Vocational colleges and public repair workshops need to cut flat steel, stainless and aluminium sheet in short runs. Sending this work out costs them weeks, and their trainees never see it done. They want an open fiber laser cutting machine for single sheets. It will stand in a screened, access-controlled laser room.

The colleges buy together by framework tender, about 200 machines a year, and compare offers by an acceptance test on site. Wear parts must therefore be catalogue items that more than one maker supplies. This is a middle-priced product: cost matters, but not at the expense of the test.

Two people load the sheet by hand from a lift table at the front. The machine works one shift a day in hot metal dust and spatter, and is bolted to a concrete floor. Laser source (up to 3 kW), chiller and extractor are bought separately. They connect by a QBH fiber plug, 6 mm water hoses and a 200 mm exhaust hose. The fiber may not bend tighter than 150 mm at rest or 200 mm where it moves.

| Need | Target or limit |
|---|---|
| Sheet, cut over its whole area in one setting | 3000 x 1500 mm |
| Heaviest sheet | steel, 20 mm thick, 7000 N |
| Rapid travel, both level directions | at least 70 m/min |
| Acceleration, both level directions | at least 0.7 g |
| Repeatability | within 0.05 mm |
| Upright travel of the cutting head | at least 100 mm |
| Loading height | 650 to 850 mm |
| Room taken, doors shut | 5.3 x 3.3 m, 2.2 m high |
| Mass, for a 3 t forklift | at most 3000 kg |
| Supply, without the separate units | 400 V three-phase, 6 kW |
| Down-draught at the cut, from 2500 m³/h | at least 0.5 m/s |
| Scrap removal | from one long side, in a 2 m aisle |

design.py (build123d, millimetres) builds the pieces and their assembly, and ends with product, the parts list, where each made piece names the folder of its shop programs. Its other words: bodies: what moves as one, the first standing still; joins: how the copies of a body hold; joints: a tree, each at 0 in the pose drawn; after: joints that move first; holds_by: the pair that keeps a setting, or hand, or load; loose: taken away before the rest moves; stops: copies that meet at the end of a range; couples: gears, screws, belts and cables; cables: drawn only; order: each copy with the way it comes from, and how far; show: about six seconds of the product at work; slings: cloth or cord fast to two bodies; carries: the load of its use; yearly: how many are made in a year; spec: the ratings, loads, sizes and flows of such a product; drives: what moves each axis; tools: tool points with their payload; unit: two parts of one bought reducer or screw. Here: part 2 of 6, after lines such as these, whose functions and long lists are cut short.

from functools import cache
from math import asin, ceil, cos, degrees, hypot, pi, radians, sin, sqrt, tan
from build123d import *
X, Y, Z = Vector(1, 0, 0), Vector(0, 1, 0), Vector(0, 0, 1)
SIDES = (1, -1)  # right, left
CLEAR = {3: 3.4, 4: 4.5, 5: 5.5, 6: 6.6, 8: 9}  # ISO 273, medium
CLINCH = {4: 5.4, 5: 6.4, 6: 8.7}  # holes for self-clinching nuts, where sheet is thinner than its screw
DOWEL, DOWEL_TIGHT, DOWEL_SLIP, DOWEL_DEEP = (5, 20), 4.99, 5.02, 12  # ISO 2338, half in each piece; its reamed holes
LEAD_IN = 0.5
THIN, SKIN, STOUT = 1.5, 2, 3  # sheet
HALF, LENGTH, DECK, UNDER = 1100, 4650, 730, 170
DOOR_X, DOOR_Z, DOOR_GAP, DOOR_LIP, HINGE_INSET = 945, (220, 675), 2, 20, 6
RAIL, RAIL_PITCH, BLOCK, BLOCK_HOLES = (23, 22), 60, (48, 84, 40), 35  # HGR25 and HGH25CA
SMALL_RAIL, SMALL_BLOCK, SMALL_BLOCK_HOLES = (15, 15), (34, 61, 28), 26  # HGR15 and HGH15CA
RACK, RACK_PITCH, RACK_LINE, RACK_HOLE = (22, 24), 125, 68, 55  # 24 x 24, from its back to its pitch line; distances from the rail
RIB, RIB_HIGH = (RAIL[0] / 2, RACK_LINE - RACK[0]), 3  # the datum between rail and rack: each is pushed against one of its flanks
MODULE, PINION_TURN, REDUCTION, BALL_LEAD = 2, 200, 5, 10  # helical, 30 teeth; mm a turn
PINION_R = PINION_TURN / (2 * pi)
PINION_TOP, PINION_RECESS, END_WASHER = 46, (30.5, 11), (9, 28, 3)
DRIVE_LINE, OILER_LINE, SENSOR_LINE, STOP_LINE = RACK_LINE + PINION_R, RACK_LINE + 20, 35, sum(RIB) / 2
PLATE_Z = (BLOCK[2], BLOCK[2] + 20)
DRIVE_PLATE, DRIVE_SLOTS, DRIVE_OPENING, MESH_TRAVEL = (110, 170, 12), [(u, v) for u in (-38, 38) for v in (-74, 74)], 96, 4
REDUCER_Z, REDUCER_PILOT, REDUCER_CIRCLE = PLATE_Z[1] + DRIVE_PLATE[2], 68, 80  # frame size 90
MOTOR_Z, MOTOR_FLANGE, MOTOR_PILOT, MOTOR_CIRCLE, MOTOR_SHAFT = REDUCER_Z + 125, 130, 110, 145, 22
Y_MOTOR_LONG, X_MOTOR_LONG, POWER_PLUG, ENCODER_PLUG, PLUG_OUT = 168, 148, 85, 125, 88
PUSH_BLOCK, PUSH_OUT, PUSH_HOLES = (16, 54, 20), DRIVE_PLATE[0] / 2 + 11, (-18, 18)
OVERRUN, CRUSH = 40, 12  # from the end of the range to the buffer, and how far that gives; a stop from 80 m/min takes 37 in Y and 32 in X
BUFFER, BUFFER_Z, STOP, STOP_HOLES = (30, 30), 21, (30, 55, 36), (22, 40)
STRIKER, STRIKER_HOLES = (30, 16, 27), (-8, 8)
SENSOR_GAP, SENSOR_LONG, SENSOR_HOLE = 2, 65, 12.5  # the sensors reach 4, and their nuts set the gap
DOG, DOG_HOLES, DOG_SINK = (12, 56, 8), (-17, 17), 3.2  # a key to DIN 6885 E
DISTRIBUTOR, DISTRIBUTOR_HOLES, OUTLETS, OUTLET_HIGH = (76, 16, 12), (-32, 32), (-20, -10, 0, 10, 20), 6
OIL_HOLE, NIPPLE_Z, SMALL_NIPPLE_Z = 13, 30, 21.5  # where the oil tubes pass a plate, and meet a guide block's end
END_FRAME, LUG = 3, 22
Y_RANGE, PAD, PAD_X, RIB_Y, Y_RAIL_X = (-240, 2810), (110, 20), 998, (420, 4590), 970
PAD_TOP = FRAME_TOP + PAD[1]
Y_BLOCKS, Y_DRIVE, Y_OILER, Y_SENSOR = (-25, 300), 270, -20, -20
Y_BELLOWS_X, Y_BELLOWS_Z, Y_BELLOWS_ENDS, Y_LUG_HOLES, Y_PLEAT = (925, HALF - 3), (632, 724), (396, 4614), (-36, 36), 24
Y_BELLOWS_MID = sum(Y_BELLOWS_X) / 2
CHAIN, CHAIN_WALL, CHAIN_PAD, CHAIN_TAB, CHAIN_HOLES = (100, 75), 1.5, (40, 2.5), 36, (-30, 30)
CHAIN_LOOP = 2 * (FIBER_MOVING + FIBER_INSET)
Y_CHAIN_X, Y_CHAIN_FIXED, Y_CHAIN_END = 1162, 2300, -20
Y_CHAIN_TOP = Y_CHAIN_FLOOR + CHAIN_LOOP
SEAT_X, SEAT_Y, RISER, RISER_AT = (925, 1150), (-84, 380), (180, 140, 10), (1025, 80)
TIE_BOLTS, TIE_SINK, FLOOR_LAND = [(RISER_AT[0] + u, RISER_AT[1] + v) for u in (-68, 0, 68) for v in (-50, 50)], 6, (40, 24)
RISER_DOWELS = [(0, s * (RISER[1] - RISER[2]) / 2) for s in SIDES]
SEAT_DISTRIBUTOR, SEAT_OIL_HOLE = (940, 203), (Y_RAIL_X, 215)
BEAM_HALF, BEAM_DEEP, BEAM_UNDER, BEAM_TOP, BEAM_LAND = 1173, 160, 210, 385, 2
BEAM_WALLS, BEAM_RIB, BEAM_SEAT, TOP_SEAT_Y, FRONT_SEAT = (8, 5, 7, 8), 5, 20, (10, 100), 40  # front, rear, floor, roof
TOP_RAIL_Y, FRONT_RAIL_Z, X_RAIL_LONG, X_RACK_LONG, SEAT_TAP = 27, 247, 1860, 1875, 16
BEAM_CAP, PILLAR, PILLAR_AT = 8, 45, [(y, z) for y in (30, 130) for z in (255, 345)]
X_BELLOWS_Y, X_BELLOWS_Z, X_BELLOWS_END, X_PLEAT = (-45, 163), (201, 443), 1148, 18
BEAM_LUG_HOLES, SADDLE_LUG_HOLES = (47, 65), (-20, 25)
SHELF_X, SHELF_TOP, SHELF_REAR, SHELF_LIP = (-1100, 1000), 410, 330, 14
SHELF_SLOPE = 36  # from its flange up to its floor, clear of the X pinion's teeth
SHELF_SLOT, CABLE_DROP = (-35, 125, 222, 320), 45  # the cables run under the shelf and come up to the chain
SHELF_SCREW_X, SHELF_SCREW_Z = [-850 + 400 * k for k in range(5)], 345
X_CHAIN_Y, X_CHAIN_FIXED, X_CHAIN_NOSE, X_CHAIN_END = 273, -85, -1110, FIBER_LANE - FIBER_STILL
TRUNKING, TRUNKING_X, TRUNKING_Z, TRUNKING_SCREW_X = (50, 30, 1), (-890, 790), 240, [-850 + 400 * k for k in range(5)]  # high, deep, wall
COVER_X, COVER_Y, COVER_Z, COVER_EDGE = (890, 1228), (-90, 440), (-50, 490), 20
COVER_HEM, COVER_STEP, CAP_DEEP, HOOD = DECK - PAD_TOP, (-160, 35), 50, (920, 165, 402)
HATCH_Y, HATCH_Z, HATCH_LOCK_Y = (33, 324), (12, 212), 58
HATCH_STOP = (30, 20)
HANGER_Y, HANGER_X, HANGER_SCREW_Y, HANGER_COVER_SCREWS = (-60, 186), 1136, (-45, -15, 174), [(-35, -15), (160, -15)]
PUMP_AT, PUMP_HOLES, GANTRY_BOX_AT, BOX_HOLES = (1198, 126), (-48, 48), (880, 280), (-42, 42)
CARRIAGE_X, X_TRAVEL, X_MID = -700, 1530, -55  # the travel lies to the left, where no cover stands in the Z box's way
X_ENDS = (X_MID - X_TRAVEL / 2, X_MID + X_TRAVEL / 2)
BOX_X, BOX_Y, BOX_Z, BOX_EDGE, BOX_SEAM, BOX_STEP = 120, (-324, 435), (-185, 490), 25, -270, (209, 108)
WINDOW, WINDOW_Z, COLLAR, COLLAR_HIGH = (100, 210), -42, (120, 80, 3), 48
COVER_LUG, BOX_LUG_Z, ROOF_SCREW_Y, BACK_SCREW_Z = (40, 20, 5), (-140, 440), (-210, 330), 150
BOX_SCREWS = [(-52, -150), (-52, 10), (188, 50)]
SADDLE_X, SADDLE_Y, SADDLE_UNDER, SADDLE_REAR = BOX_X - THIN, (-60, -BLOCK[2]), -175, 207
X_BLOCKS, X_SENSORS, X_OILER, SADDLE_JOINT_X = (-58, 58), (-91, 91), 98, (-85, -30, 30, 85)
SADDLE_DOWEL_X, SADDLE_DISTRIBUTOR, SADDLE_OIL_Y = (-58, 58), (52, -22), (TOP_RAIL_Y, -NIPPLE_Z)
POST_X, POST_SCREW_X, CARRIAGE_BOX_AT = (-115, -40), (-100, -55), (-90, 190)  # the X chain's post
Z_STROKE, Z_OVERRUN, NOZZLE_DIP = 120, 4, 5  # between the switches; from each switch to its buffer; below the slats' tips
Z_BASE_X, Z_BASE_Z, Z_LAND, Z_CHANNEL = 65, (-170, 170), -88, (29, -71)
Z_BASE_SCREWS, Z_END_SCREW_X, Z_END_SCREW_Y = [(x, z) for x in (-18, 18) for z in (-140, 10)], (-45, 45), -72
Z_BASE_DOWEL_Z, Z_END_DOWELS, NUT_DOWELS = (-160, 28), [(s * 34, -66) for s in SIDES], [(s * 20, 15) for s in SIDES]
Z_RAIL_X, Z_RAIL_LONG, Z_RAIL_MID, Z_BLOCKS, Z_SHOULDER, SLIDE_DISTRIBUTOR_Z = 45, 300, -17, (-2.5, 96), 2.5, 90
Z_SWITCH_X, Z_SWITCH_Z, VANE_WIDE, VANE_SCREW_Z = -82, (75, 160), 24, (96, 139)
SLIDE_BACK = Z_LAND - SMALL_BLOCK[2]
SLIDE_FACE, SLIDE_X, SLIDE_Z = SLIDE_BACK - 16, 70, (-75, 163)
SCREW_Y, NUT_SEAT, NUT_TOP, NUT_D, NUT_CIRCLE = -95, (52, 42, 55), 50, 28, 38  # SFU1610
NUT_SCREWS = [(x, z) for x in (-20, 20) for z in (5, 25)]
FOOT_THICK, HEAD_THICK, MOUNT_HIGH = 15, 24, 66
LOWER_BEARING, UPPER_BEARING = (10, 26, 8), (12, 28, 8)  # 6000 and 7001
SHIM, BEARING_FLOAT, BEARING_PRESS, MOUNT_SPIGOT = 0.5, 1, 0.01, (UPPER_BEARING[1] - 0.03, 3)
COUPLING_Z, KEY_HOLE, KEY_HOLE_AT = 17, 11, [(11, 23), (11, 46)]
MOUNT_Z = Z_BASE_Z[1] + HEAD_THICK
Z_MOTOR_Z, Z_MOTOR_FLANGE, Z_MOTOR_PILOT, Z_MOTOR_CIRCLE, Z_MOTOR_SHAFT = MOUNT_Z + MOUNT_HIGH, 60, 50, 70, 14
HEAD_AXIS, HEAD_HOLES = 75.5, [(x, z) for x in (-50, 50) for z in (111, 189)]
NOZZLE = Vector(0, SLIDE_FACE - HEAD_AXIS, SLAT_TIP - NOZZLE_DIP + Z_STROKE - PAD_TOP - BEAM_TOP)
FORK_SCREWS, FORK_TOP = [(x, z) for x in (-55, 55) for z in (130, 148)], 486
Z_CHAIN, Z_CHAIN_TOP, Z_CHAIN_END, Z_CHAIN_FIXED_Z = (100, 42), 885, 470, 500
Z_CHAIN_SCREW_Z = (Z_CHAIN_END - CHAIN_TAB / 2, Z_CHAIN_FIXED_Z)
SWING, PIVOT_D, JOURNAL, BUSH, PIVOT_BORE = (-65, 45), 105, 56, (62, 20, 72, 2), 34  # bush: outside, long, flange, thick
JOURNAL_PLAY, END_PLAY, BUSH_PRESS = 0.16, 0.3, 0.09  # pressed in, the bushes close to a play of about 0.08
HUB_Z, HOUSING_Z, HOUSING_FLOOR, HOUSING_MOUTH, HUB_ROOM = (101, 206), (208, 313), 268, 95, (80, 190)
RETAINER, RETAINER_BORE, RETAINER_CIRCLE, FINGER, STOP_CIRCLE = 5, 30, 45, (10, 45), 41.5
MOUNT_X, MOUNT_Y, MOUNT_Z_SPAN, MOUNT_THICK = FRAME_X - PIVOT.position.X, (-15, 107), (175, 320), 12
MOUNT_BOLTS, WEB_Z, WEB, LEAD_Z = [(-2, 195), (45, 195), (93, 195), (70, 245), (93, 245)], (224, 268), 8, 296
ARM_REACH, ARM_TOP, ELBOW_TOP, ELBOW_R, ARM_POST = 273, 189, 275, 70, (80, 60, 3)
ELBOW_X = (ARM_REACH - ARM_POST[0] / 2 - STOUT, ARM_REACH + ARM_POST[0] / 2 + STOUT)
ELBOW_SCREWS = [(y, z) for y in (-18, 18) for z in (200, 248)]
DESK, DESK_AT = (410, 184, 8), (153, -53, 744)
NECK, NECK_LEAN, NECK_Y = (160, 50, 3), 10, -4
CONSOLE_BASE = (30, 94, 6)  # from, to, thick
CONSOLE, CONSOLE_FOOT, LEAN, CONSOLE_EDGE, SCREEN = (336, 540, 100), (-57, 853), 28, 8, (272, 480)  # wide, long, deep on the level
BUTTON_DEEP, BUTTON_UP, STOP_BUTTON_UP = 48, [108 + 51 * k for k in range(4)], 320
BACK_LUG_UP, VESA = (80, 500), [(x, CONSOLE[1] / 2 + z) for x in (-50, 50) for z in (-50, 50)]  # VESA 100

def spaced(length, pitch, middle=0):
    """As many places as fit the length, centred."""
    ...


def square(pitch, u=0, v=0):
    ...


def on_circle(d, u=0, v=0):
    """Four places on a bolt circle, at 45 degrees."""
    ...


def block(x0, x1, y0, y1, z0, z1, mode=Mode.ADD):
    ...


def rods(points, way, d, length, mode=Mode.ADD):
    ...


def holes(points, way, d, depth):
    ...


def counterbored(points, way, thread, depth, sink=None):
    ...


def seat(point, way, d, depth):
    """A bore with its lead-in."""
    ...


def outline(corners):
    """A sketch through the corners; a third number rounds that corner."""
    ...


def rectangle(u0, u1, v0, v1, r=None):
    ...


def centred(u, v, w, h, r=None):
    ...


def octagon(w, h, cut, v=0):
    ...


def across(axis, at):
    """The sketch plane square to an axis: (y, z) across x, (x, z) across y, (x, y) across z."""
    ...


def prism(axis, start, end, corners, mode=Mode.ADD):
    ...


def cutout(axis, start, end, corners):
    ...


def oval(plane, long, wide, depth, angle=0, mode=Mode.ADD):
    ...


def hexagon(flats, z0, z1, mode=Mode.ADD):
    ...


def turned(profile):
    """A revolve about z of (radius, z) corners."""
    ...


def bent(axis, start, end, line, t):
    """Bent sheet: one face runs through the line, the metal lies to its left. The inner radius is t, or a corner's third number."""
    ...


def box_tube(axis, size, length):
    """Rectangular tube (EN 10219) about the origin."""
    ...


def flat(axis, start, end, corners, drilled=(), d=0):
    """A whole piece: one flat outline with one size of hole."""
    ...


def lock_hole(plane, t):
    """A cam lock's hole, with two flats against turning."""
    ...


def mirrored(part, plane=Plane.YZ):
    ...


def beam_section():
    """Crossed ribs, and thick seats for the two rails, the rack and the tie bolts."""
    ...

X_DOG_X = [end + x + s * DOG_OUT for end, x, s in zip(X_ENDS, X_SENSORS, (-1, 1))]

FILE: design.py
X_STOP_FACES = [(end + s * (SADDLE_X + OVERRUN + BUFFER[1]), s) for end, s in zip(X_ENDS, (-1, 1))]
X_LUG_X = X_BELLOWS_END + LUG / 2


def make_beam():
    rail, rack, crest = spaced(X_RAIL_LONG, RAIL_PITCH, X_MID), spaced(X_RACK_LONG, RACK_PITCH, X_MID), BEAM_TOP + RIB_HIGH
    with BuildPart() as beam:
        extrude(across("x", -BEAM_HALF) * beam_section(), 2 * BEAM_HALF, dir=X)
        block(-BEAM_HALF, BEAM_HALF, *(TOP_RAIL_Y + y for y in RIB), BEAM_TOP, crest)
        holes([*((x, TOP_RAIL_Y, BEAM_TOP) for x in rail), *((x, TOP_RAIL_Y + RACK_HOLE, BEAM_TOP) for x in rack)], -Z, 6, SEAT_TAP)
        holes([(x + h, TOP_RAIL_Y + SENSOR_LINE, crest) for x in X_DOG_X for h in DOG_HOLES], -Z, 4, SEAT_TAP)
        holes([(x + s * h, TOP_RAIL_Y + STOP_LINE, crest) for x, s in X_STOP_FACES for h in STOP_HOLES], -Z, 8, SEAT_TAP + RIB_HIGH)
        holes([(s * X_LUG_X, y, crest) for s in SIDES for y in BEAM_LUG_HOLES], -Z, 5, SEAT_TAP)
        holes([(x, 0, FRONT_RAIL_Z) for x in rail], Y, 6, SEAT_TAP)
        holes([(s * x, y, BEAM_UNDER) for s in SIDES for x, y in TIE_BOLTS], Z, 8, 21)
        holes([(s * RISER_AT[0] + u, RISER_AT[1] + v, BEAM_UNDER) for s in SIDES for u, v in RISER_DOWELS], Z, DOWEL_SLIP, DOWEL_DEEP)
        spots = [*((x, SHELF_SCREW_Z) for x in SHELF_SCREW_X), *((GANTRY_BOX_AT[0] + h, GANTRY_BOX_AT[1]) for h in BOX_HOLES), *((x, TRUNKING_Z) for x in TRUNKING_SCREW_X)]
        holes([(x, BEAM_DEEP, z) for x, z in spots], -Y, 4, BEAM_WALLS[1])
    return beam.part


def make_beam_cap():
    return flat("x", 0, BEAM_CAP, rectangle(BEAM_LAND, BEAM_DEEP, BEAM_UNDER, BEAM_TOP - BEAM_LAND), PILLAR_AT, 6)


def make_riser():
    """Both ends are faced and dowelled; six tie bolts inside it clamp it between seat and beam."""
    high = BEAM_UNDER - PLATE_Z[1]
    with BuildPart() as riser:
        box_tube("z", RISER, high)
        for s in SIDES:
            holes([(u, v, s * high / 2) for u, v in RISER_DOWELS], -Z * s, DOWEL_TIGHT, DOWEL_DEEP)
    return riser.part


def drive_seat(drive):
    """The opening and the tapped holes for a drive and its push block, in a plate that lies on guide blocks."""
    def spots(points):
        return [(drive * Pos(u, v, PLATE_Z[1])).position for u, v in points]

    thick = PLATE_Z[1] - PLATE_Z[0]
    holes(spots([(0, 0)]), -Z, DRIVE_OPENING, thick)
    holes(spots(DRIVE_SLOTS), -Z, 8, thick)
    holes(spots([(PUSH_OUT, v) for v in PUSH_HOLES]), -Z, 6, thick)


Y_LUG_ON_SEAT = (SEAT_Y[0] + LUG / 2, SEAT_Y[1] - LUG / 2)
Y_BLOCK_SCREWS = [p for y in Y_BLOCKS for p in square(BLOCK_HOLES, Y_RAIL_X, y)]
Y_STRIKER_Y = (SEAT_Y[0] + STRIKER[1] / 2, SEAT_Y[1] - STRIKER[1] / 2)


def make_right_seat(hanger=True):
    top, thick = PLATE_Z[1], PLATE_Z[1] - PLATE_Z[0]
    with BuildPart() as plate:
        prism("z", *PLATE_Z, rectangle(*SEAT_X, *SEAT_Y, 4))
        cutout("z", *PLATE_Z, centred(*RISER_AT, RISER[0] - 80, RISER[1] - 80, 15))
        counterbored([(x, y, top) for x, y in Y_BLOCK_SCREWS + [(Y_RAIL_X + STOP_LINE + h, y) for y in Y_STRIKER_Y for h in STRIKER_HOLES]], -Z, 6, thick)
        counterbored([(x, y, PLATE_Z[0]) for x, y in TIE_BOLTS], Z, 8, thick, TIE_SINK)
        holes([(RISER_AT[0] + u, RISER_AT[1] + v, top) for u, v in RISER_DOWELS], -Z, DOWEL_SLIP, thick)
        holes([(SEAT_DISTRIBUTOR[0], SEAT_DISTRIBUTOR[1] + h, top) for h in DISTRIBUTOR_HOLES], -Z, 4, DOWEL_DEEP)
        holes([(*SEAT_OIL_HOLE, top)], -Z, OIL_HOLE, thick)
        drive_seat(Pos(Y_RAIL_X + DRIVE_LINE, Y_DRIVE))
        holes([(Y_RAIL_X + OILER_LINE, Y_OILER, top)], -Z, 8, thick)
        holes([(Y_RAIL_X + SENSOR_LINE, Y_SENSOR, top)], -Z, SENSOR_HOLE, thick)
        holes([(Y_BELLOWS_MID + h, y, top) for y in Y_LUG_ON_SEAT for h in Y_LUG_HOLES], -Z, 5, thick)
        if hanger:
            holes([(HANGER_X, y, top) for y in HANGER_SCREW_Y], -Z, 6, thick)
    return plate.part


def make_left_seat():
    return mirrored(make_right_seat(False))


def make_drive_plate():
    """Its slots let the push screw set the mesh."""
    w, h, thick = DRIVE_PLATE
    with BuildPart() as plate:
        prism("z", 0, thick, centred(0, 0, w, h, 6))
        seat((0, 0, thick), -Z, REDUCER_PILOT, thick)
        holes([(u, v, 0) for u, v in on_circle(REDUCER_CIRCLE)], Z, CLEAR[6], thick)
        for u, v in DRIVE_SLOTS:
            oval(Plane((u, v, 0)), CLEAR[8] + MESH_TRAVEL, CLEAR[8], thick, mode=Mode.SUBTRACT)
    return plate.part


PUSH_Z = DRIVE_PLATE[2] / 2 + 2


def make_push_block():
    w, h, high = PUSH_BLOCK
    with BuildPart() as push:
        prism("z", 0, high, centred(0, 0, w, h, 2))
        holes([(0, v, high) for v in PUSH_HOLES], -Z, CLEAR[6], high)
        holes([(w / 2, 0, PUSH_Z)], -X, 8, w)
    return push.part


def make_end_stop():
    """It stands on the rib between rail and rack; its face on y = 0 carries the buffer."""
    wide, long, high = STOP
    with BuildPart() as stop:
        prism("z", 0, high, rectangle(-wide / 2, wide / 2, 0, long, 2))
        counterbored([(0, h, high) for h in STOP_HOLES], -Z, 8, high)
        holes([(0, 0, BUFFER_Z)], Y, 8, 14)
    return stop.part


def make_striker():
    """Under each end of a seat or of the saddle, it meets the buffer ahead of the guide block."""
    wide, thick, high = STRIKER
    with BuildPart() as striker:
        prism("z", -high, 0, centred(0, 0, wide, thick))
        holes([(h, 0, 0) for h in STRIKER_HOLES], -Z, 6, 16)
    return striker.part


def make_chain_shelf():
    floor, flange = SHELF_TOP - SKIN, BEAM_DEEP + SKIN
    with BuildPart() as shelf:
        bent("x", *SHELF_X, [(flange, SHELF_SCREW_Z - 25), (flange, floor - SHELF_SLOPE), (flange + SHELF_SLOPE, floor), (SHELF_REAR, floor), (SHELF_REAR, floor + SHELF_LIP)], SKIN)
        holes([(x, BEAM_DEEP, SHELF_SCREW_Z) for x in SHELF_SCREW_X], Y, CLEAR[4], SKIN)
        holes([(X_CHAIN_FIXED - CHAIN_PAD[0] / 2, X_CHAIN_Y + h, floor) for h in CHAIN_HOLES], Z, CLEAR[5], SKIN)
        block(SHELF_X[0], 10 - HOOD[0], BEAM_DEEP, flange + SHELF_SLOPE + 7, BEAM_UNDER, SHELF_TOP, Mode.SUBTRACT)  # clear of the motor hood
        cutout("z", floor, SHELF_TOP, rectangle(*SHELF_SLOT, 10))
    return shelf.part


COVER_IN = COVER_X[1] - SKIN
HANGER_FLOOR = Y_CHAIN_TOP - CHAIN[1] - PAD_TOP - STOUT


def make_chain_hanger():
    """Carries the Y chain's moving end, the oil pump and the foot of the right cover."""
    top = PLATE_Z[1] + STOUT
    with BuildPart() as hanger:
        bent("y", *HANGER_Y, [(Y_CHAIN_X - CHAIN[0] / 2 + 8, HANGER_FLOOR), (COVER_IN, HANGER_FLOOR), (COVER_IN, top), (HANGER_X - 12, top)], STOUT)
        holes([(HANGER_X, y, top) for y in HANGER_SCREW_Y], -Z, CLEAR[6], STOUT)
        holes([(PUMP_AT[0], PUMP_AT[1] + h, top) for h in PUMP_HOLES], -Z, CLINCH[5], STOUT)
        holes([(Y_CHAIN_X + h, Y_CHAIN_END - CHAIN_PAD[0] / 2, HANGER_FLOOR) for h in CHAIN_HOLES], Z, CLEAR[5], STOUT)
        holes([(COVER_IN, y, z) for y, z in HANGER_COVER_SCREWS], -X, CLINCH[5], STOUT)
    return hanger.part


def cover_line(front_foot, rear_foot, r):
    (front, rear), top = COVER_Y, COVER_Z[1]
    return [(rear, rear_foot), (rear, top, r), (front, top, r), (front, front_foot)]


def make_right_cover():
    """Front, top and rear in one, cut back over the bed's bellows and the Y chain."""
    with BuildPart() as cover:
        bent("x", COVER_X[0] + SKIN, COVER_IN, cover_line(Y_CHAIN_TOP - PAD_TOP + 4, COVER_Z[0], COVER_EDGE - SKIN), SKIN)
        cutout("y", *COVER_Y, rectangle(COVER_X[0] - 10, HALF + 5, COVER_Z[0] - 10, COVER_HEM, 5))
    return cover.part


def make_right_cover_face():
    (step_y, step_z), foot = COVER_STEP, COVER_Z[0]
    with BuildPart() as face:
        prism("x", 0, SKIN, [*cover_line(step_z, foot, COVER_EDGE), (step_y, step_z, COVER_EDGE), (step_y, foot)])
        cutout("x", 0, SKIN, rectangle(HATCH_Y[0] - DOOR_GAP, HATCH_Y[1] + DOOR_GAP, HATCH_Z[0] - DOOR_GAP, HATCH_Z[1] + DOOR_GAP, 2))
        holes([(0, y, z) for y, z in PILLAR_AT], X, CLEAR[6], SKIN)
        holes([(0, y, z) for y, z in HANGER_COVER_SCREWS], X, CLEAR[5], SKIN)
    return face.part


def make_right_cover_wall():
    """Beam, bellows and chain shelf pass through its notch."""
    front, rear, top = X_BELLOWS_Y[0] - 5, SHELF_REAR + 6, X_BELLOWS_Z[1] + 6
    return flat("x", 0, SKIN, [*cover_line(COVER_HEM, COVER_HEM, COVER_EDGE), (front, COVER_HEM), (front, top, 5), (rear, top, 5), (rear, COVER_HEM)])


def make_hatch():
    with BuildPart() as hatch:
        prism("x", 0, SKIN, rectangle(*HATCH_Y, *HATCH_Z, 1))
        lock_hole(across("x", 0).shift_origin((0, HATCH_LOCK_Y, sum(HATCH_Z) / 2)), SKIN)
    return hatch.part


def make_hatch_stop():
    return flat("x", -SKIN, 0, centred(0, 0, *HATCH_STOP, 2))


def make_left_cover():
    with BuildPart() as cover:
        bent("x", -COVER_IN, CAP_DEEP - COVER_X[1], cover_line(COVER_Z[0], COVER_STEP[1], COVER_EDGE - SKIN), SKIN)
    return cover.part


def make_left_cover_face():
    return flat("x", 0, SKIN, cover_line(COVER_Z[0], COVER_Z[0], COVER_EDGE), PILLAR_AT, CLEAR[6])


def make_motor_hood():
    """Over the left Y drive"""
    inner, front, top = HOOD
    with BuildPart() as hood:
        bent("x", CAP_DEEP - COVER_X[1], -inner - SKIN, [(COVER_Y[1], COVER_HEM), (COVER_Y[1], top, COVER_EDGE - SKIN), (front, top)], SKIN)
    return hood.part


def make_motor_hood_wall():
    _, front, top = HOOD
    return flat("x", 0, SKIN, [(COVER_Y[1], COVER_HEM), (COVER_Y[1], top, COVER_EDGE), (front, top), (front, top - 15), (front + 45, top - 15, 5), (front + 45, BEAM_UNDER, 5), (front, BEAM_UNDER), (front, COVER_HEM)])


# ================================================================ Carriage and Z unit

X_DRIVE = Pos(0, TOP_RAIL_Y + DRIVE_LINE) * Rot(0, 0, 90)
SADDLE_MID = sum(SADDLE_Y) / 2
TOP_BLOCK_SCREWS = [p for x in X_BLOCKS for p in square(BLOCK_HOLES, x, TOP_RAIL_Y)]
FRONT_BLOCK_SCREWS = [p for x in X_BLOCKS for p in square(BLOCK_HOLES, x, FRONT_RAIL_Z - BEAM_TOP)]
Z_BLOCK_SCREWS = [p for s in SIDES for z in Z_BLOCKS for p in square(SMALL_BLOCK_HOLES, s * Z_RAIL_X, z)]
NUT_FLANGE_SCREWS = [*on_circle(NUT_CIRCLE), *((s * NUT_CIRCLE / 2, 0) for s in SIDES)]  # DIN 69051
X_STRIKER_X, SLIDE_MID = [s * (SADDLE_X - STRIKER[1] / 2) for s in SIDES], (SLIDE_FACE + SLIDE_BACK) / 2


def make_saddle_top():
    top, thick = PLATE_Z[1], PLATE_Z[1] - PLATE_Z[0]
    with BuildPart() as plate:
        block(-SADDLE_X, SADDLE_X, SADDLE_Y[0], SADDLE_REAR, *PLATE_Z)
        counterbored([(x, y, top) for x, y in TOP_BLOCK_SCREWS + [(x, SADDLE_MID) for x in SADDLE_JOINT_X]], -Z, 6, thick)
        counterbored([(x, TOP_RAIL_Y + STOP_LINE + h, top) for x in X_STRIKER_X for h in STRIKER_HOLES], -Z, 6, thick)
        holes([(x, SADDLE_MID, top) for x in SADDLE_DOWEL_X], -Z, DOWEL_SLIP, thick)
        holes([(SADDLE_DISTRIBUTOR[0] + h, SADDLE_DISTRIBUTOR[1], top) for h in DISTRIBUTOR_HOLES], -Z, 4, DOWEL_DEEP)
        holes([(0, y, top) for y in SADDLE_OIL_Y], -Z, OIL_HOLE, thick)
        drive_seat(X_DRIVE)
        holes([(X_OILER, TOP_RAIL_Y + OILER_LINE, top)], -Z, 8, thick)
        holes([(x, TOP_RAIL_Y + SENSOR_LINE, top) for x in X_SENSORS], -Z, SENSOR_HOLE, thick)
        holes([(s * (SADDLE_X - LUG / 2), y, top) for s in SIDES for y in SADDLE_LUG_HOLES], -Z, 5, thick)
        holes([(x, SADDLE_REAR, top - thick / 2) for x in POST_SCREW_X], -Y, 6, 14)
        for s in SIDES:
            holes([(s * SADDLE_X, *BOX_SCREWS[2])], -X * s, 5, 12)
    return plate.part


def make_saddle_front():
    face, thick = SADDLE_Y[0], SADDLE_Y[1] - SADDLE_Y[0]
    with BuildPart() as plate:
        block(-SADDLE_X, SADDLE_X, *SADDLE_Y, SADDLE_UNDER, PLATE_Z[0])
        counterbored([(x, face, z) for x, z in FRONT_BLOCK_SCREWS], Y, 6, thick)
        holes([(x, face, z) for x, z in Z_BASE_SCREWS], Y, 6, thick)
        holes([(x, SADDLE_MID, PLATE_Z[0]) for x in SADDLE_JOINT_X], -Z, 6, 17)
        holes([(x, SADDLE_MID, PLATE_Z[0]) for x in SADDLE_DOWEL_X], -Z, DOWEL_TIGHT, DOWEL_DEEP)
        holes([(0, face, z) for z in Z_BASE_DOWEL_Z], Y, DOWEL_TIGHT, thick)
        for s in SIDES:
            holes([(s * SADDLE_X, y, z) for y, z in BOX_SCREWS[:2]], -X * s, 5, 12)
    return plate.part


def make_z_base():
    """Two lands with a shoulder for the rails, a channel for the nut and a wing for the limit switches."""
    (low, high), back, wing = Z_BASE_Z, SADDLE_Y[0], Z_SWITCH_X - 14
    with BuildPart() as base:
        prism("y", Z_LAND, back, [(-Z_BASE_X, low), (Z_BASE_X, low), (Z_BASE_X, high), (wing, high), (wing, PLATE_Z[1]), (-Z_BASE_X, PLATE_Z[1], 9)])
        block(-Z_CHANNEL[0], Z_CHANNEL[0], Z_LAND, Z_CHANNEL[1], low, high, Mode.SUBTRACT)
        for s in SIDES:
            block(s * Z_CHANNEL[0], s * (Z_RAIL_X - SMALL_RAIL[0] / 2), Z_LAND - Z_SHOULDER, Z_LAND, low, high)
        holes([(0, Z_CHANNEL[1], z) for z in Z_BASE_DOWEL_Z], Y, DOWEL_SLIP, back - Z_CHANNEL[1])
        counterbored([(x, Z_CHANNEL[1], z) for x, z in Z_BASE_SCREWS], Y, 6, back - Z_CHANNEL[1])
        holes([(s * Z_RAIL_X, Z_LAND, z) for s in SIDES for z in spaced(Z_RAIL_LONG, RAIL_PITCH, Z_RAIL_MID)], Y, 4, 14)
        holes([(Z_SWITCH_X, Z_LAND, z) for z in Z_SWITCH_Z], Y, SENSOR_HOLE, back - Z_LAND)
        for z, way in ((low, Z), (high, -Z)):
            holes([(x, Z_END_SCREW_Y, z) for x in Z_END_SCREW_X], way, 6, 16)
            holes([(x, y, z) for x, y in Z_END_DOWELS], way, DOWEL_TIGHT, DOWEL_DEEP)
    return base.part


def make_z_foot():
    """Holds the screw's floating bearing."""
    with BuildPart() as foot:
        prism("z", -FOOT_THICK, 0, rectangle(-Z_BASE_X, Z_BASE_X, SLIDE_BACK + 3 - SCREW_Y, SADDLE_Y[0] - SCREW_Y, 3))
        seat((0, 0, 0), -Z, LOWER_BEARING[1], LOWER_BEARING[2] + BEARING_FLOAT)
        holes([(0, 0, 0)], -Z, 21, FOOT_THICK)
        counterbored([(x, Z_END_SCREW_Y - SCREW_Y, -FOOT_THICK) for x in Z_END_SCREW_X], Z, 6, FOOT_THICK)
        holes([(x, y - SCREW_Y, 0) for x, y in Z_END_DOWELS], -Z, DOWEL_SLIP, FOOT_THICK)
    return foot.part


def make_z_bearing_plate():
    """Holds the angular contact pair, which the motor mount's spigot clamps; the shim under it is picked to leave no end play."""
    with BuildPart() as plate:
        back, front = SADDLE_Y[0] - SCREW_Y, -32
        prism("z", 0, HEAD_THICK, [(-56, back, 3), (-56, 5, 3), (-38, front, 3), (38, front, 3), (56, 5, 3), (56, back, 3)])
        seat((0, 0, HEAD_THICK), -Z, UPPER_BEARING[1], MOUNT_SPIGOT[1] + 2 * UPPER_BEARING[2] + SHIM)
        holes([(0, 0, 0)], Z, 23, HEAD_THICK)
        counterbored([(x, Z_END_SCREW_Y - SCREW_Y, HEAD_THICK) for x in Z_END_SCREW_X], -Z, 6, HEAD_THICK)
        holes([(u, v, 0) for u, v in on_circle(Z_MOTOR_CIRCLE)], Z, 5, HEAD_THICK)
        holes([(x, y - SCREW_Y, 0) for x, y in Z_END_DOWELS], Z, DOWEL_SLIP, HEAD_THICK)
    return plate.part


def make_z_motor_mount():
    with BuildPart() as mount:
        prism("z", 0, MOUNT_HIGH, centred(0, 0, Z_MOTOR_FLANGE + 2, Z_MOTOR_FLANGE + 2, 4))
        rods([(0, 0, 0)], -Z, *MOUNT_SPIGOT)
        seat((0, 0, MOUNT_HIGH), -Z, Z_MOTOR_PILOT, 4)
        holes([(0, 0, MOUNT_HIGH)], -Z, 40, MOUNT_HIGH - 14)
        holes([(0, 0, MOUNT_HIGH)], -Z, 24, MOUNT_HIGH + MOUNT_SPIGOT[1])
        holes([(u, v, 0) for u, v in on_circle(Z_MOTOR_CIRCLE)], Z, CLEAR[5], MOUNT_HIGH)
        holes([(x, -Z_MOTOR_FLANGE / 2 - 1, z) for x, z in KEY_HOLE_AT], Y, KEY_HOLE, Z_MOTOR_FLANGE / 2)  # the key reaches the coupling's two clamp screws
    return mount.part


def make_nut_seat():
    w, h, high = NUT_SEAT
    with BuildPart() as nut_seat:
        prism("z", -high, 0, centred(0, 0, w, h, 2))
        seat((0, 0, 0), -Z, NUT_D, high)
        holes([(u, v, 0) for u, v in NUT_FLANGE_SCREWS], -Z, 5, 15)
        holes([(x, -h / 2, z - NUT_TOP) for x, z in NUT_SCREWS], Y, 5, 15)
        holes([(x, -h / 2, z - NUT_TOP) for x, z in NUT_DOWELS], Y, DOWEL_TIGHT, DOWEL_DEEP)
    return nut_seat.part


VANE_SCREW_Y = SLIDE_FACE + 6


def make_z_slide():
    thick = SLIDE_BACK - SLIDE_FACE
    with BuildPart() as slide:
        prism("y", SLIDE_FACE, SLIDE_BACK, rectangle(-SLIDE_X, SLIDE_X, *SLIDE_Z, 5))
        counterbored([(x, SLIDE_FACE, z) for x, z in Z_BLOCK_SCREWS], Y, 4, thick)
        counterbored([(x, SLIDE_FACE, z) for x, z in NUT_SCREWS], Y, 5, thick)
        holes([(x, SLIDE_FACE, NOZZLE.Z + z) for x, z in HEAD_HOLES], Y, 6, thick)
        holes([(x, SLIDE_FACE, z) for x, z in FORK_SCREWS], Y, 5, thick)
        holes([(-SLIDE_X, VANE_SCREW_Y, z) for z in VANE_SCREW_Z], X, 4, 9)
        holes([(x, SLIDE_FACE, z) for x, z in NUT_DOWELS], Y, DOWEL_SLIP, thick)
        holes([(SLIDE_X, SLIDE_MID, SLIDE_DISTRIBUTOR_Z + h) for h in DISTRIBUTOR_HOLES], -X, 4, 11)
    return slide.part


def make_limit_vane():
    """Covers both Z sensors within the stroke and uncovers one at each end, so a broken lead stops the axis too."""
    with BuildPart() as vane:
        bent("z", Z_SWITCH_Z[0], Z_SWITCH_Z[1] + Z_STROKE, [(-SLIDE_X, SLIDE_FACE), (-SLIDE_X, SLIDE_BACK), (-SLIDE_X - VANE_WIDE, SLIDE_BACK)], SKIN)
        holes([(-SLIDE_X, VANE_SCREW_Y, z) for z in VANE_SCREW_Z], -X, CLEAR[4], SKIN)
    return vane.part


def make_chain_fork():
    """Straddles the head and carries the Z chain's moving end."""
    low, neck, half = FORK_SCREWS[0][1] - 10, 175, Z_CHAIN[0] / 2
    with BuildPart() as fork:
        right = [(42, neck - 10, 5), (42, low, 2), (68, low, 2), (68, neck + 20), (half, neck + 70), (half, FORK_TOP, 5)]
        prism("y", -STOUT, 0, right + [(-c[0], *c[1:]) for c in right[::-1]])
        holes([(x, 0, z) for x, z in FORK_SCREWS], -Y, CLEAR[5], STOUT)
        holes([(h, 0, Z_CHAIN_SCREW_Z[0]) for h in CHAIN_HOLES], -Y, CLINCH[5], STOUT)
        oval(Plane((0, 0, 300), x_dir=Z, z_dir=-Y), 180, 50, STOUT, mode=Mode.SUBTRACT)
    return fork.part


X_CHAIN_SEAT, X_TAB_SCREW_X = SHELF_TOP + CHAIN_LOOP - CHAIN[1] - BEAM_TOP, X_CHAIN_END + CHAIN_TAB / 2


def make_chain_post():
    """Carries the X chain's moving end."""
    with BuildPart() as post:
        bent("x", *POST_X, [(X_CHAIN_Y + CHAIN[0] / 2, X_CHAIN_SEAT), (SADDLE_REAR, X_CHAIN_SEAT), (SADDLE_REAR, PLATE_Z[0])], STOUT)
        holes([(x, SADDLE_REAR, sum(PLATE_Z) / 2) for x in POST_SCREW_X], Y, CLEAR[6], STOUT)
        holes([(CARRIAGE_BOX_AT[0], SADDLE_REAR, CARRIAGE_BOX_AT[1] + h) for h in BOX_HOLES], Y, CLINCH[4], STOUT)
        holes([(X_TAB_SCREW_X, X_CHAIN_Y + h, X_CHAIN_SEAT) for h in CHAIN_HOLES], -Z, CLEAR[5], STOUT)
    return post.part


def make_right_box_side(chain_slot=False):
    """Stepped over the beam's bellows and the X chain."""
    (low, high), (step_y, step_z), front, rear = BOX_Z, BOX_STEP, X_BELLOWS_Y[0] - 1, X_BELLOWS_Y[1] + 2
    over, slot_rear, slot_top = PLATE_Z[1] + END_FRAME + 2, X_CHAIN_Y + CHAIN[0] / 2 + 5, X_CHAIN_SEAT + CHAIN[1] + 5
    step = [(step_y, slot_top, 5), (slot_rear, slot_top, 5), (slot_rear, step_z)] if chain_slot else [(step_y, step_z, 3)]
    return flat("x", 0, THIN, [(BOX_SEAM, low), (front, low), (front, over, 3), (rear, over, 3), (rear, PLATE_Z[0]), (step_y, PLATE_Z[0]), *step,
                               (BOX_Y[1], step_z), (BOX_Y[1], high - THIN), (BOX_SEAM, high - THIN)], BOX_SCREWS, CLEAR[5])


def make_left_box_side():
    return make_right_box_side(True)


Z_CHAIN_FRONT = SLIDE_FACE - STOUT - Z_CHAIN[1]
Z_CHAIN_REAR = Z_CHAIN_FRONT + CHAIN_LOOP
COLLAR_Y = Z_CHAIN_REAR + COLLAR[2] - COLLAR[1] / 2
LUG_X = [s * (SADDLE_X - COVER_LUG[1] / 2) for s in SIDES]


def make_box_roof():
    front, rear = BOX_Y
    with BuildPart() as roof:
        prism("z", -THIN, 0, [(-BOX_X, front, BOX_EDGE), (BOX_X, front, BOX_EDGE), (BOX_X, rear), (-BOX_X, rear)])
        cutout("z", -THIN, 0, rectangle(-70, 70, Z_CHAIN_FRONT - 55, SLIDE_FACE + 10, 6))
        cutout("z", -THIN, 0, centred(0, COLLAR_Y, COLLAR[0] - 2 * COLLAR[2], COLLAR[1] - 2 * COLLAR[2], COLLAR[2]))
        holes([(x, y, 0) for x in LUG_X for y in ROOF_SCREW_Y], -Z, CLEAR[5], THIN)
    return roof.part


def make_box_back():
    return flat("y", -THIN, 0, rectangle(-SADDLE_X, SADDLE_X, BOX_STEP[1], BOX_Z[1] - THIN), [(x, BACK_SCREW_Z) for x in LUG_X], CLEAR[5])

def make_box_front():
    """Comes off for the head's service."""
    front, seam = BOX_Y[0], BOX_SEAM - 0.3
    with BuildPart() as cover:
        bent("z", BOX_Z[0], BOX_Z[1] - THIN - 0.3, [(-BOX_X, seam), (-BOX_X, front, BOX_EDGE - THIN), (BOX_X, front, BOX_EDGE - THIN), (BOX_X, seam)], THIN)
        oval(Plane((0, front, WINDOW_Z), x_dir=Z, z_dir=Y), WINDOW[1], WINDOW[0], THIN, mode=Mode.SUBTRACT)
        holes([(-BOX_X, BOX_SEAM - COVER_LUG[0] / 4, z) for z in BOX_LUG_Z], X, CLEAR[5], 2 * BOX_X)
    return cover.part


def make_window():
    """Green laser-filter acrylic, OD 6 at 1070 nm, on an elastic glue."""
    with BuildPart() as pane:
        oval(Plane((0, 0, 0), x_dir=Z, z_dir=Y), WINDOW[1] + 24, WINDOW[0] + 24, STOUT)
    return pane.part


def make_chain_collar():
    with BuildPart() as collar:
        box_tube("z", COLLAR, COLLAR_HIGH)
        holes([(h, COLLAR[1] / 2, Z_CHAIN_SCREW_Z[1] - BOX_Z[1] - COLLAR_HIGH / 2) for h in CHAIN_HOLES], -Y, CLEAR[5], COLLAR[2])
    return collar.part


def make_cover_lug():
    return flat("z", 0, COVER_LUG[2], centred(0, 0, *COVER_LUG[:2]), [(COVER_LUG[0] / 4, 0)], 5)


# ================================================================ Console

STOP_LAG = degrees(asin((FINGER[0] / 2 + 4.25) / STOP_CIRCLE))  # finger against the head of an M5 screw
SWING_STOPS = [(STOP_CIRCLE * cos(radians(a)), STOP_CIRCLE * sin(radians(a))) for a in (SWING[0] - STOP_LAG, SWING[1] + STOP_LAG)]
RING = (110, 8)


def make_pivot_plate():
    with BuildPart() as plate:
        prism("x", 0, MOUNT_THICK, rectangle(*MOUNT_Y, *MOUNT_Z_SPAN, 4))
        holes([(0, y, z) for y, z in MOUNT_BOLTS], X, CLEAR[6], MOUNT_THICK)
        holes([(0, 8, LEAD_Z)], X, 24, MOUNT_THICK)
    return plate.part


def make_pivot_web():
    with BuildPart() as web:
        prism("z", 0, WEB, [(MOUNT_X + MOUNT_THICK, MOUNT_Y[0] + 3), (-30, MOUNT_Y[0] + 3), (-30, 45), (MOUNT_X + MOUNT_THICK, 55)])
        holes([(0, 0, 0)], Z, PIVOT_D, WEB)
    return web.part


def make_pivot_housing():
    (low, high), r, bore = HOUSING_Z, PIVOT_D / 2, BUSH[0] / 2
    with BuildPart() as housing:
        turned([(bore + LEAD_IN, low), (RING[0] / 2, low), (RING[0] / 2, low + RING[1]), (r, low + RING[1]), (r, high), (HOUSING_MOUTH / 2, high), (HOUSING_MOUTH / 2, HOUSING_FLOOR),
                (bore + LEAD_IN, HOUSING_FLOOR), (bore, HOUSING_FLOOR - LEAD_IN), (bore, low + LEAD_IN)])
        holes([(x, y, HOUSING_FLOOR) for x, y in SWING_STOPS], -Z, 5, 14)
        holes([(-r, 0, LEAD_Z)], X, 24, 12)
    return housing.part


def make_pivot_bush():
    """From under its flange."""
    outside, long, flange, thick = BUSH
    r, bore = (outside + BUSH_PRESS) / 2, JOURNAL / 2
    with BuildPart() as bush:
        turned([(bore + LEAD_IN, thick), (flange / 2, thick), (flange / 2, 0), (r, 0), (r, LEAD_IN - long), (r - LEAD_IN, -long), (bore, -long), (bore, thick - LEAD_IN)])
    return bush.part


def make_pivot_hub():
    """Its hollow journal carries the console's cables."""
    (low, high), r, journal, top = HUB_Z, PIVOT_D / 2, (JOURNAL - JOURNAL_PLAY) / 2, HOUSING_FLOOR + BUSH[3]
    with BuildPart() as hub:
        turned([(HUB_ROOM[0] / 2, low), (r - 2, low), (r, low + 2), (r, high - END_PLAY), (journal, high - END_PLAY), (journal, top - 1), (journal - 1, top), (PIVOT_BORE / 2, top), (PIVOT_BORE / 2, HUB_ROOM[1]), (HUB_ROOM[0] / 2, HUB_ROOM[1])])
        holes([(u, v, top) for u, v in on_circle(RETAINER_CIRCLE)], -Z, 5, 15)
        holes([(r, 0, (low + ARM_TOP) / 2)], -X, 24, 18)
    return hub.part


def make_pivot_retainer():
    """The arm hangs on it; its finger ends the swing."""
    with BuildPart() as retainer:
        rods([(0, 0, 0)], Z, BUSH[2], RETAINER)
        block(0, FINGER[1], -FINGER[0] / 2, FINGER[0] / 2, 0, RETAINER)
        holes([(0, 0, 0)], Z, RETAINER_BORE, RETAINER)
        holes([(u, v, 0) for u, v in on_circle(RETAINER_CIRCLE)], Z, CLEAR[5], RETAINER)
    return retainer.part


def make_arm_cheek():
    root, (inner, outer) = sqrt(PIVOT_D ** 2 - ARM_POST[1] ** 2) / 2, ELBOW_X
    return flat("y", 0, STOUT, [(root, HUB_Z[0]), (outer, HUB_Z[0], ELBOW_R + STOUT), (outer, ELBOW_TOP), (inner, ELBOW_TOP), (inner, ARM_TOP, STOUT), (root, ARM_TOP)])


def make_arm_belly():
    half = ARM_POST[1] / 2
    with BuildPart() as belly:
        bent("y", -half, half, [(PIVOT_D / 2, HUB_Z[0]), (ELBOW_X[1], HUB_Z[0], ELBOW_R), (ELBOW_X[1], ELBOW_TOP)], STOUT)
        holes([(ELBOW_X[1], y, z) for y, z in ELBOW_SCREWS], -X, CLINCH[5], STOUT)
        holes([(ELBOW_X[1], 0, 224)], -X, 32, STOUT)  # for drawing the cables in
    return belly.part


def make_arm_back():
    half = ARM_POST[1] / 2
    with BuildPart() as back:
        bent("y", -half, half, [(ELBOW_X[0], ELBOW_TOP), (ELBOW_X[0], ARM_TOP), (PIVOT_D / 2, ARM_TOP)], STOUT)
    return back.part


def make_elbow_cover():
    return flat("x", 0, STOUT, rectangle(-28, 28, 186, ELBOW_TOP - 8, 6), ELBOW_SCREWS, CLEAR[5])


POST_Z = (ELBOW_TOP - 15, DESK_AT[2] - DESK[2])


def make_arm_post():
    with BuildPart() as post:
        box_tube("z", ARM_POST, POST_Z[1] - POST_Z[0])
    return post.part


def make_keyboard_shelf():
    with BuildPart() as shelf:
        prism("z", -DESK[2], 0, centred(0, 0, *DESK[:2], 8))
        cutout("z", -DESK[2], 0, centred(ARM_REACH - DESK_AT[0], NECK_Y - DESK_AT[1], 56, 30, 8))
    return shelf.part


NECK_LONG = (CONSOLE_FOOT[1] - DESK_AT[2]) / cos(radians(NECK_LEAN))


def make_neck():
    half, slant = NECK_LONG / 2, NECK[1] * tan(radians(NECK_LEAN))
    with BuildPart() as neck:
        box_tube("z", NECK, NECK_LONG + 2 * slant)
        prism("x", -NECK[0], NECK[0], [(-NECK[1], -half - slant), (NECK[1], -half + slant), (NECK[1], half + slant), (-NECK[1], half - slant)], Mode.INTERSECT)
    return neck.part


def console_line(r):
    """Top, face and bottom, from the face's lower edge."""
    y, z, deep = CONSOLE[1] * sin(radians(LEAN)), CONSOLE[1] * cos(radians(LEAN)), CONSOLE[2]
    return [(y + deep, z), (y, z, r), (0, 0, r), (deep, 0)]


NECK_MOUTH = centred(0, NECK_Y + NECK_LONG * sin(radians(NECK_LEAN)) - CONSOLE_FOOT[0], 56, 28, 8)


def make_console():
    half, tilt = CONSOLE[0] / 2 - SKIN, Rot(-LEAN, 0, 0)
    with BuildPart() as console:
        bent("x", -half, half, console_line(CONSOLE_EDGE - SKIN), SKIN)
        extrude(tilt * (Plane.XZ * outline(centred(0, CONSOLE[1] / 2 + 3, *SCREEN, 2))), 2 * SKIN, both=True, mode=Mode.SUBTRACT)
        cutout("z", 0, SKIN, NECK_MOUTH)
    return console.part


def make_console_base():
    """Leads a push on the screen from the console's sides into the neck."""
    half, (front, rear, thick) = CONSOLE[0] / 2 - SKIN, CONSOLE_BASE
    with BuildPart() as base:
        prism("z", SKIN, SKIN + thick, rectangle(-half, half, front, rear))
        cutout("z", SKIN, SKIN + thick, NECK_MOUTH)
    return base.part


def make_left_console_side(buttons=()):
    """Panel buttons of 22 mm (IEC 60947-5-1)."""
    return flat("x", 0, SKIN, console_line(CONSOLE_EDGE), [tuple((Rot(-LEAN, 0, 0) * Pos(0, BUTTON_DEEP, up)).position)[1:] for up in buttons], 22.4)


def make_right_console_side():
    return make_left_console_side([*BUTTON_UP, STOP_BUTTON_UP])


BACK_SCREWS = [(s * (CONSOLE[0] / 2 - SKIN - COVER_LUG[1] / 2), up) for s in SIDES for up in BACK_LUG_UP]


def make_console_back():
    half, low = CONSOLE[0] / 2 - SKIN - 0.5, CONSOLE[2] * sin(radians(LEAN))
    with BuildPart() as back:
        prism("y", -SKIN, 0, rectangle(-half, half, low + 4, low + CONSOLE[1] - 5, 2))
        holes([(x, 0, z) for x, z in BACK_SCREWS], -Y, CLEAR[5], SKIN)
        holes([(x, 0, z) for x, z in VESA], -Y, CLEAR[4], SKIN)
        for z in spaced(70, 14, 450):
            oval(Plane((0, 0, z), x_dir=X, z_dir=-Y), 160, 5, SKIN, mode=Mode.SUBTRACT)  # vents
    return back.part


# ================================================================ Bought units, to their catalogue sizes

def rail_section(size, play=0):
    half, high = size[0] / 2 + play, size[1] + play
    right = [(half, 0), (half, 0.3 * high), (half - 3, 0.42 * high), (half - 3, 0.58 * high), (half, 0.72 * high), (half, high - 1.5), (half - 1.5, high)]
    return right + [(-u, v) for u, v in right[::-1]]


def make_rail(length, size=RAIL, thread=6, sink=9):
    with BuildPart() as rail:
        prism("y", -length / 2, length / 2, rail_section(size))
        counterbored([(0, y, size[1]) for y in spaced(length, RAIL_PITCH)], -Z, thread, size[1], sink)
    return rail.part


def make_guide_block(size=BLOCK, rail=RAIL, pitch=BLOCK_HOLES, thread=6, deep=8):
    wide, long, high = size
    with BuildPart() as guide:
        block(-wide / 2, wide / 2, -0.35 * long, 0.35 * long, 5, high)
        block(1 - wide / 2, wide / 2 - 1, -long / 2, long / 2, 5, high - 1)  # end caps with wipers
        cutout("y", -long / 2, long / 2, rail_section(rail, 0.04))
        holes([(u, v, high) for u, v in square(pitch)], -Z, thread, deep)
    return guide.part


def make_rack(length):
    """From its line of holes; the teeth face +x. Butted lengths of 1000 and 500 are drawn as one, to the root of the teeth"""
    line = RACK_LINE - RACK_HOLE
    with BuildPart() as rack:
        block(line - RACK[0], line - 1.25 * MODULE, -length / 2, length / 2, 0, RACK[1])
        counterbored([(0, y, RACK[1]) for y in spaced(length, RACK_PITCH)], -Z, 6, RACK[1], 6)
    return rack.part


SET_SCREW_Z, HUB_R, HUB_SCREW, SHAFT_END = 36, 22, Vector(16, 3, MOTOR_Z - 24), PINION_RECESS[1] + 0.5


def make_pinion():
    """A screw and washer in its recess draw it against the shaft's shoulder. Keyway to DIN 6885. Drawn to its tip circle"""
    tip, (recess, floor) = PINION_R + MODULE, PINION_RECESS
    with BuildPart() as pinion:
        turned([(recess / 2, 2), (tip - 1, 2), (tip, 3), (tip, 25), (tip - 1, 26), (HUB_R, 26), (HUB_R, PINION_TOP), (MOTOR_SHAFT / 2, PINION_TOP), (MOTOR_SHAFT / 2, floor), (recess / 2, floor)])
        block(0, 13.8, -3, 3, floor, PINION_TOP, Mode.SUBTRACT)
        holes([(HUB_R, 0, SET_SCREW_Z)], -X, 6, HUB_R)
    return pinion.part


def make_reducer():
    with BuildPart() as reducer:
        turned([(12.55, 48), (REDUCER_PILOT / 2 - 1, 48), (REDUCER_PILOT / 2 - 0.01, 49), (REDUCER_PILOT / 2 - 0.01, REDUCER_Z), (45, REDUCER_Z), (45, MOTOR_Z - 35), (12.55, MOTOR_Z - 35)])
        prism("z", MOTOR_Z - 35, MOTOR_Z, centred(0, 0, MOTOR_FLANGE, MOTOR_FLANGE, 8))
        holes([(0, 0, MOTOR_Z)], -Z, MOTOR_PILOT, 7)
        holes([(0, 0, MOTOR_Z)], -Z, 44.1, 68)
        holes([(u, v, MOTOR_Z) for u, v in on_circle(MOTOR_CIRCLE)], -Z, 8, 18)
        holes([(u, v, REDUCER_Z) for u, v in on_circle(REDUCER_CIRCLE)], Z, 6, 14)
        holes([HUB_SCREW], Y, 10, MOTOR_FLANGE / 2)
    return reducer.part


def make_reducer_output():
    """Its end is tapped to DIN 332, and stands back from the pinion's face."""
    with BuildPart() as shaft:
        turned([(0, SHAFT_END), (10, SHAFT_END), (MOTOR_SHAFT / 2, SHAFT_END + 1), (MOTOR_SHAFT / 2, PINION_TOP), (12.5, PINION_TOP), (12.5, MOTOR_Z - 68), (0, MOTOR_Z - 68)])
        block(0, 13.5, -3, 3, SHAFT_END + 2, PINION_TOP - 0.5)  # key
        holes([(0, 0, SHAFT_END)], Z, 8, 19)
    return shaft.part


def make_reducer_input():
    """The sun wheel's hub, slit to clamp the motor's shaft."""
    with BuildPart() as hub:
        rods([(0, 0, MOTOR_Z - 67.5)], Z, 44, 55.5)
        holes([(0, 0, MOTOR_Z)], -Z, MOTOR_SHAFT, 57)
        block(0, 22, -0.75, 0.75, MOTOR_Z - 40, MOTOR_Z, Mode.SUBTRACT)
        holes([HUB_SCREW], Y, 9, 20)
        holes([HUB_SCREW], -Y, CLEAR[5], HUB_SCREW.Y)
        holes([HUB_SCREW], -Y, 5, 25)
    return hub.part


def make_servo(long):
    """With its right-angled power and encoder plugs."""
    with BuildPart() as servo:
        prism("z", 0, 13, centred(0, 0, MOTOR_FLANGE, MOTOR_FLANGE, 8))
        rods([(0, 0, 0)], -Z, MOTOR_PILOT - 0.02, 6)
        prism("z", 13, long - 38, octagon(MOTOR_FLANGE, MOTOR_FLANGE, 42))
        rods([(0, 0, long - 38)], Z, 96, 38)
        for z, d in ((POWER_PLUG, 30), (ENCODER_PLUG, 22)):
            rods([(0, 40, z)], Y, d, PLUG_OUT - 40 + d / 2)
            rods([(0, PLUG_OUT, z)], X, d - 6, 35)
        holes([(u, v, 0) for u, v in on_circle(MOTOR_CIRCLE)], Z, CLEAR[8], 13)
        holes([(0, 0, -6)], Z, MOTOR_SHAFT + 0.1, 46.5)
    return servo.part


def make_servo_shaft(d=MOTOR_SHAFT, out=55):
    with BuildPart() as shaft:
        turned([(0, -out), (d / 2 - 0.5, -out), (d / 2, 0.5 - out), (d / 2, 40), (0, 40)])
    return shaft.part


Z_PLUG = (10, 50, 112)


def make_z_servo():
    """Windings, brake and encoder, one above the other."""
    with BuildPart() as servo:
        prism("z", 0, 7, centred(0, 0, Z_MOTOR_FLANGE, Z_MOTOR_FLANGE, 4))
        rods([(0, 0, 0)], -Z, Z_MOTOR_PILOT - 0.02, 3)
        prism("z", 7, 75, octagon(Z_MOTOR_FLANGE, Z_MOTOR_FLANGE, 19))
        rods([(0, 0, 75)], Z, 58, 62)
        rods([(s * Z_PLUG[0], 15, Z_PLUG[2]) for s in SIDES], Y, 18, Z_PLUG[1] - 15)
        holes([(u, v, 0) for u, v in on_circle(Z_MOTOR_CIRCLE)], Z, CLEAR[5], 7)
        holes([(0, 0, -3)], Z, Z_MOTOR_SHAFT + 0.1, 43.5)
    return servo.part


SCREW_SHOULDER = MOUNT_Z - MOUNT_SPIGOT[1] - 2 * UPPER_BEARING[2]


def make_ball_screw():
    low, journal = Z_BASE_Z[0], (LOWER_BEARING[0] + BEARING_PRESS) / 2
    with BuildPart() as screw:
        turned([(0, low - 11), (4.5, low - 11), (journal, low - 10.5), (journal, low), (7, low), (7, low + 3), (8, low + 4), (8, SCREW_SHOULDER), (6, SCREW_SHOULDER), (6, MOUNT_Z + 14), (5, MOUNT_Z + 14), (5, MOUNT_Z + 31.5), (4.5, MOUNT_Z + 32), (0, MOUNT_Z + 32)])
    return screw.part


def make_ball_nut():
    with BuildPart() as nut:
        turned([(8.05, -47), (NUT_D / 2 - 0.5, -47), (NUT_D / 2 - 0.01, -46.5), (NUT_D / 2 - 0.01, 0), (24, 0), (24, 10), (8.05, 10)])
        block(-24, 24, -20, 20, -47, 10, Mode.INTERSECT)
        holes([(u, v, 0) for u, v in NUT_FLANGE_SCREWS], Z, CLEAR[5], 10)
    return nut.part


def make_ring(bore, outside, high):
    with BuildPart() as ring:
        rods([(0, 0, 0)], Z, outside, high)
        holes([(0, 0, 0)], Z, bore, high)
    return ring.part


def make_locknut():
    with BuildPart() as nut:
        rods([(0, 0, 0)], Z, 16.5, 3)
        hexagon(19, 3, 11)
        holes([(0, 0, 0)], Z, 12, 11)
    return nut.part


def make_coupling():
    with BuildPart() as coupling:
        turned([(5, 0), (16, 0), (16, 14), (14, 14), (14, 21), (16, 21), (16, 35), (Z_MOTOR_SHAFT / 2, 35), (Z_MOTOR_SHAFT / 2, 17), (5, 17)])
        for z in (0, 23):
            block(0, 16, -0.5, 0.5, z, z + 12, Mode.SUBTRACT)
    return coupling.part


WATER_ELBOWS, WATER_LOOP, GAS_ELBOW, HEAD_PLUG = [(50, -18, 260), (50, 14, 260)], [(56, -18, 173), (56, -18, 133)], (50, 8, 70), (50, 52, 315)


def make_cutting_head():
    """From the nozzle's tip: sensing body, lower window drawer, focus unit, collimator, upper window and QBH socket; the focus drive sits behind."""
    with BuildPart() as head:
        turned([(7, 11), (12, 11), (12, 18), (20.5, 18), (20.5, 28), (20, 28), (27, 43), (7, 43)])
        prism("z", 43, 274, octagon(68, 69, 10))
        prism("z", 102, 323, octagon(76, 41.5, 4, HEAD_AXIS - 20.75))
        block(-24, 24, 30, 40, 102, 200)
        turned([(0, 274), (22.5, 274), (22.5, 337), (18, 337), (18, 349), (14, 364), (0, 364)])
        for z in (111, 189):
            prism("y", HEAD_AXIS - 12, HEAD_AXIS, centred(0, z, 120, 17, 5))
        for low, high in ((78, 98), (223, 243)):
            block(-30, 30, -37, -24, low, high)  # window drawers
        rods([(s * 24, -36, 88) for s in SIDES], -Y, 13, 8)
        cutout("y", -34.5, -33.5, [(-12, 104), (12, 104), (16, 196), (-16, 196)])  # focus scale
        rods([(34, y, z) for _, y, z in [*WATER_ELBOWS, GAS_ELBOW]], X, 11, 22.5)
        rods([(x, y, z - 7) for x, y, z in [*WATER_ELBOWS, GAS_ELBOW]], Z, 12, 32)
        rods(WATER_LOOP, -X, 12, 22)
        block(38, 61, 42, 62, 270, 303)
        rods([HEAD_PLUG], -Z, 16, 12)
        counterbored([(x, HEAD_AXIS - 12, z) for x, z in HEAD_HOLES], Y, 6, 12)
        holes([(0, 0, 364)], -Z, 16, 40)
    return head.part


def make_nozzle():
    with BuildPart() as nozzle:
        turned([(1, 0), (2.5, 0), (14, 8), (14, 11), (7, 11), (7, 16), (4.5, 16)])
    return nozzle.part


PLUG_TOP, PLUG_NIPPLES = 470, [(0, -22, 415), (0, -22, 385)]


def make_fiber_plug():
    with BuildPart() as plug:
        turned([(0, 326), (8, 326), (8, 364), (12, 368), (12, 430), (8, 445), (6, PLUG_TOP), (0, PLUG_TOP)])
        rods(PLUG_NIPPLES, Y, 8, 16)  # cooling water
    return plug.part


def pleated(axis, start, end, longest, pleat, section):
    """Folded cloth between two end frames. section(inset, thick) gives its outline at a crest, in a valley, or for a frame.
    A fold opens to twice its depth less 8, and shuts to 2.3. Folds are drawn at full depth however far they are open"""
    step, count = END_FRAME if end > start else -END_FRAME, ceil(longest / (2 * pleat - 8))
    folds = [start + step + (end - start - 2 * step) * k / (2 * count) for k in range(2 * count + 1)]
    rims = [[across(axis, at).from_local_coords(c) for c in section((pleat - 1) * (k % 2), 1)] for k, at in enumerate(folds)]
    facets = [[a[i - 1], a[i], b[i], b[i - 1]] for a, b in zip(rims, rims[1:]) for i in range(len(a))]
    prism(axis, start, start + step, section(0, pleat))
    prism(axis, end - step, end, section(0, pleat))
    add(Solid(Shell([Face(Wire.make_polygon(corners)) for corners in [rims[0], *facets, rims[-1]]])), clean=False)


def make_y_bellows(bed_end, seat_end):
    """From the rail seat under its middle. A lug on each end frame takes two screws."""
    half, (low, top), way = (Y_BELLOWS_X[1] - Y_BELLOWS_X[0]) / 2, [z - PAD_TOP for z in Y_BELLOWS_Z], 1 if seat_end > bed_end else -1

    def section(inset, thick):
        a, b = inset, inset + thick
        outer, inner = low + 0.85 * a, low + 0.85 * b  # the hem rises inward, over the rail pad
        return [(half - a, outer), (half - a, top - a), (a - half, top - a), (a - half, outer), (b - half, inner), (b - half, top - b), (half - b, top - b), (half - b, inner)]

    with BuildPart() as bellows:
        for y, out, z in ((bed_end, -way, 0), (seat_end, way, PLATE_Z[1])):
            block(Y_LUG_HOLES[0] - 10, Y_LUG_HOLES[1] + 10, y, y - out * END_FRAME, z, top - 1)
            block(Y_LUG_HOLES[0] - 10, Y_LUG_HOLES[1] + 10, y, y + out * LUG, z, z + END_FRAME)
            holes([(h, y + out * LUG / 2, z) for h in Y_LUG_HOLES], Z, CLEAR[5], END_FRAME)
        pleated("y", bed_end, seat_end, max(abs(seat_end + y - bed_end) for y in Y_RANGE) + OVERRUN + CRUSH, Y_PLEAT, section)
    return bellows.part
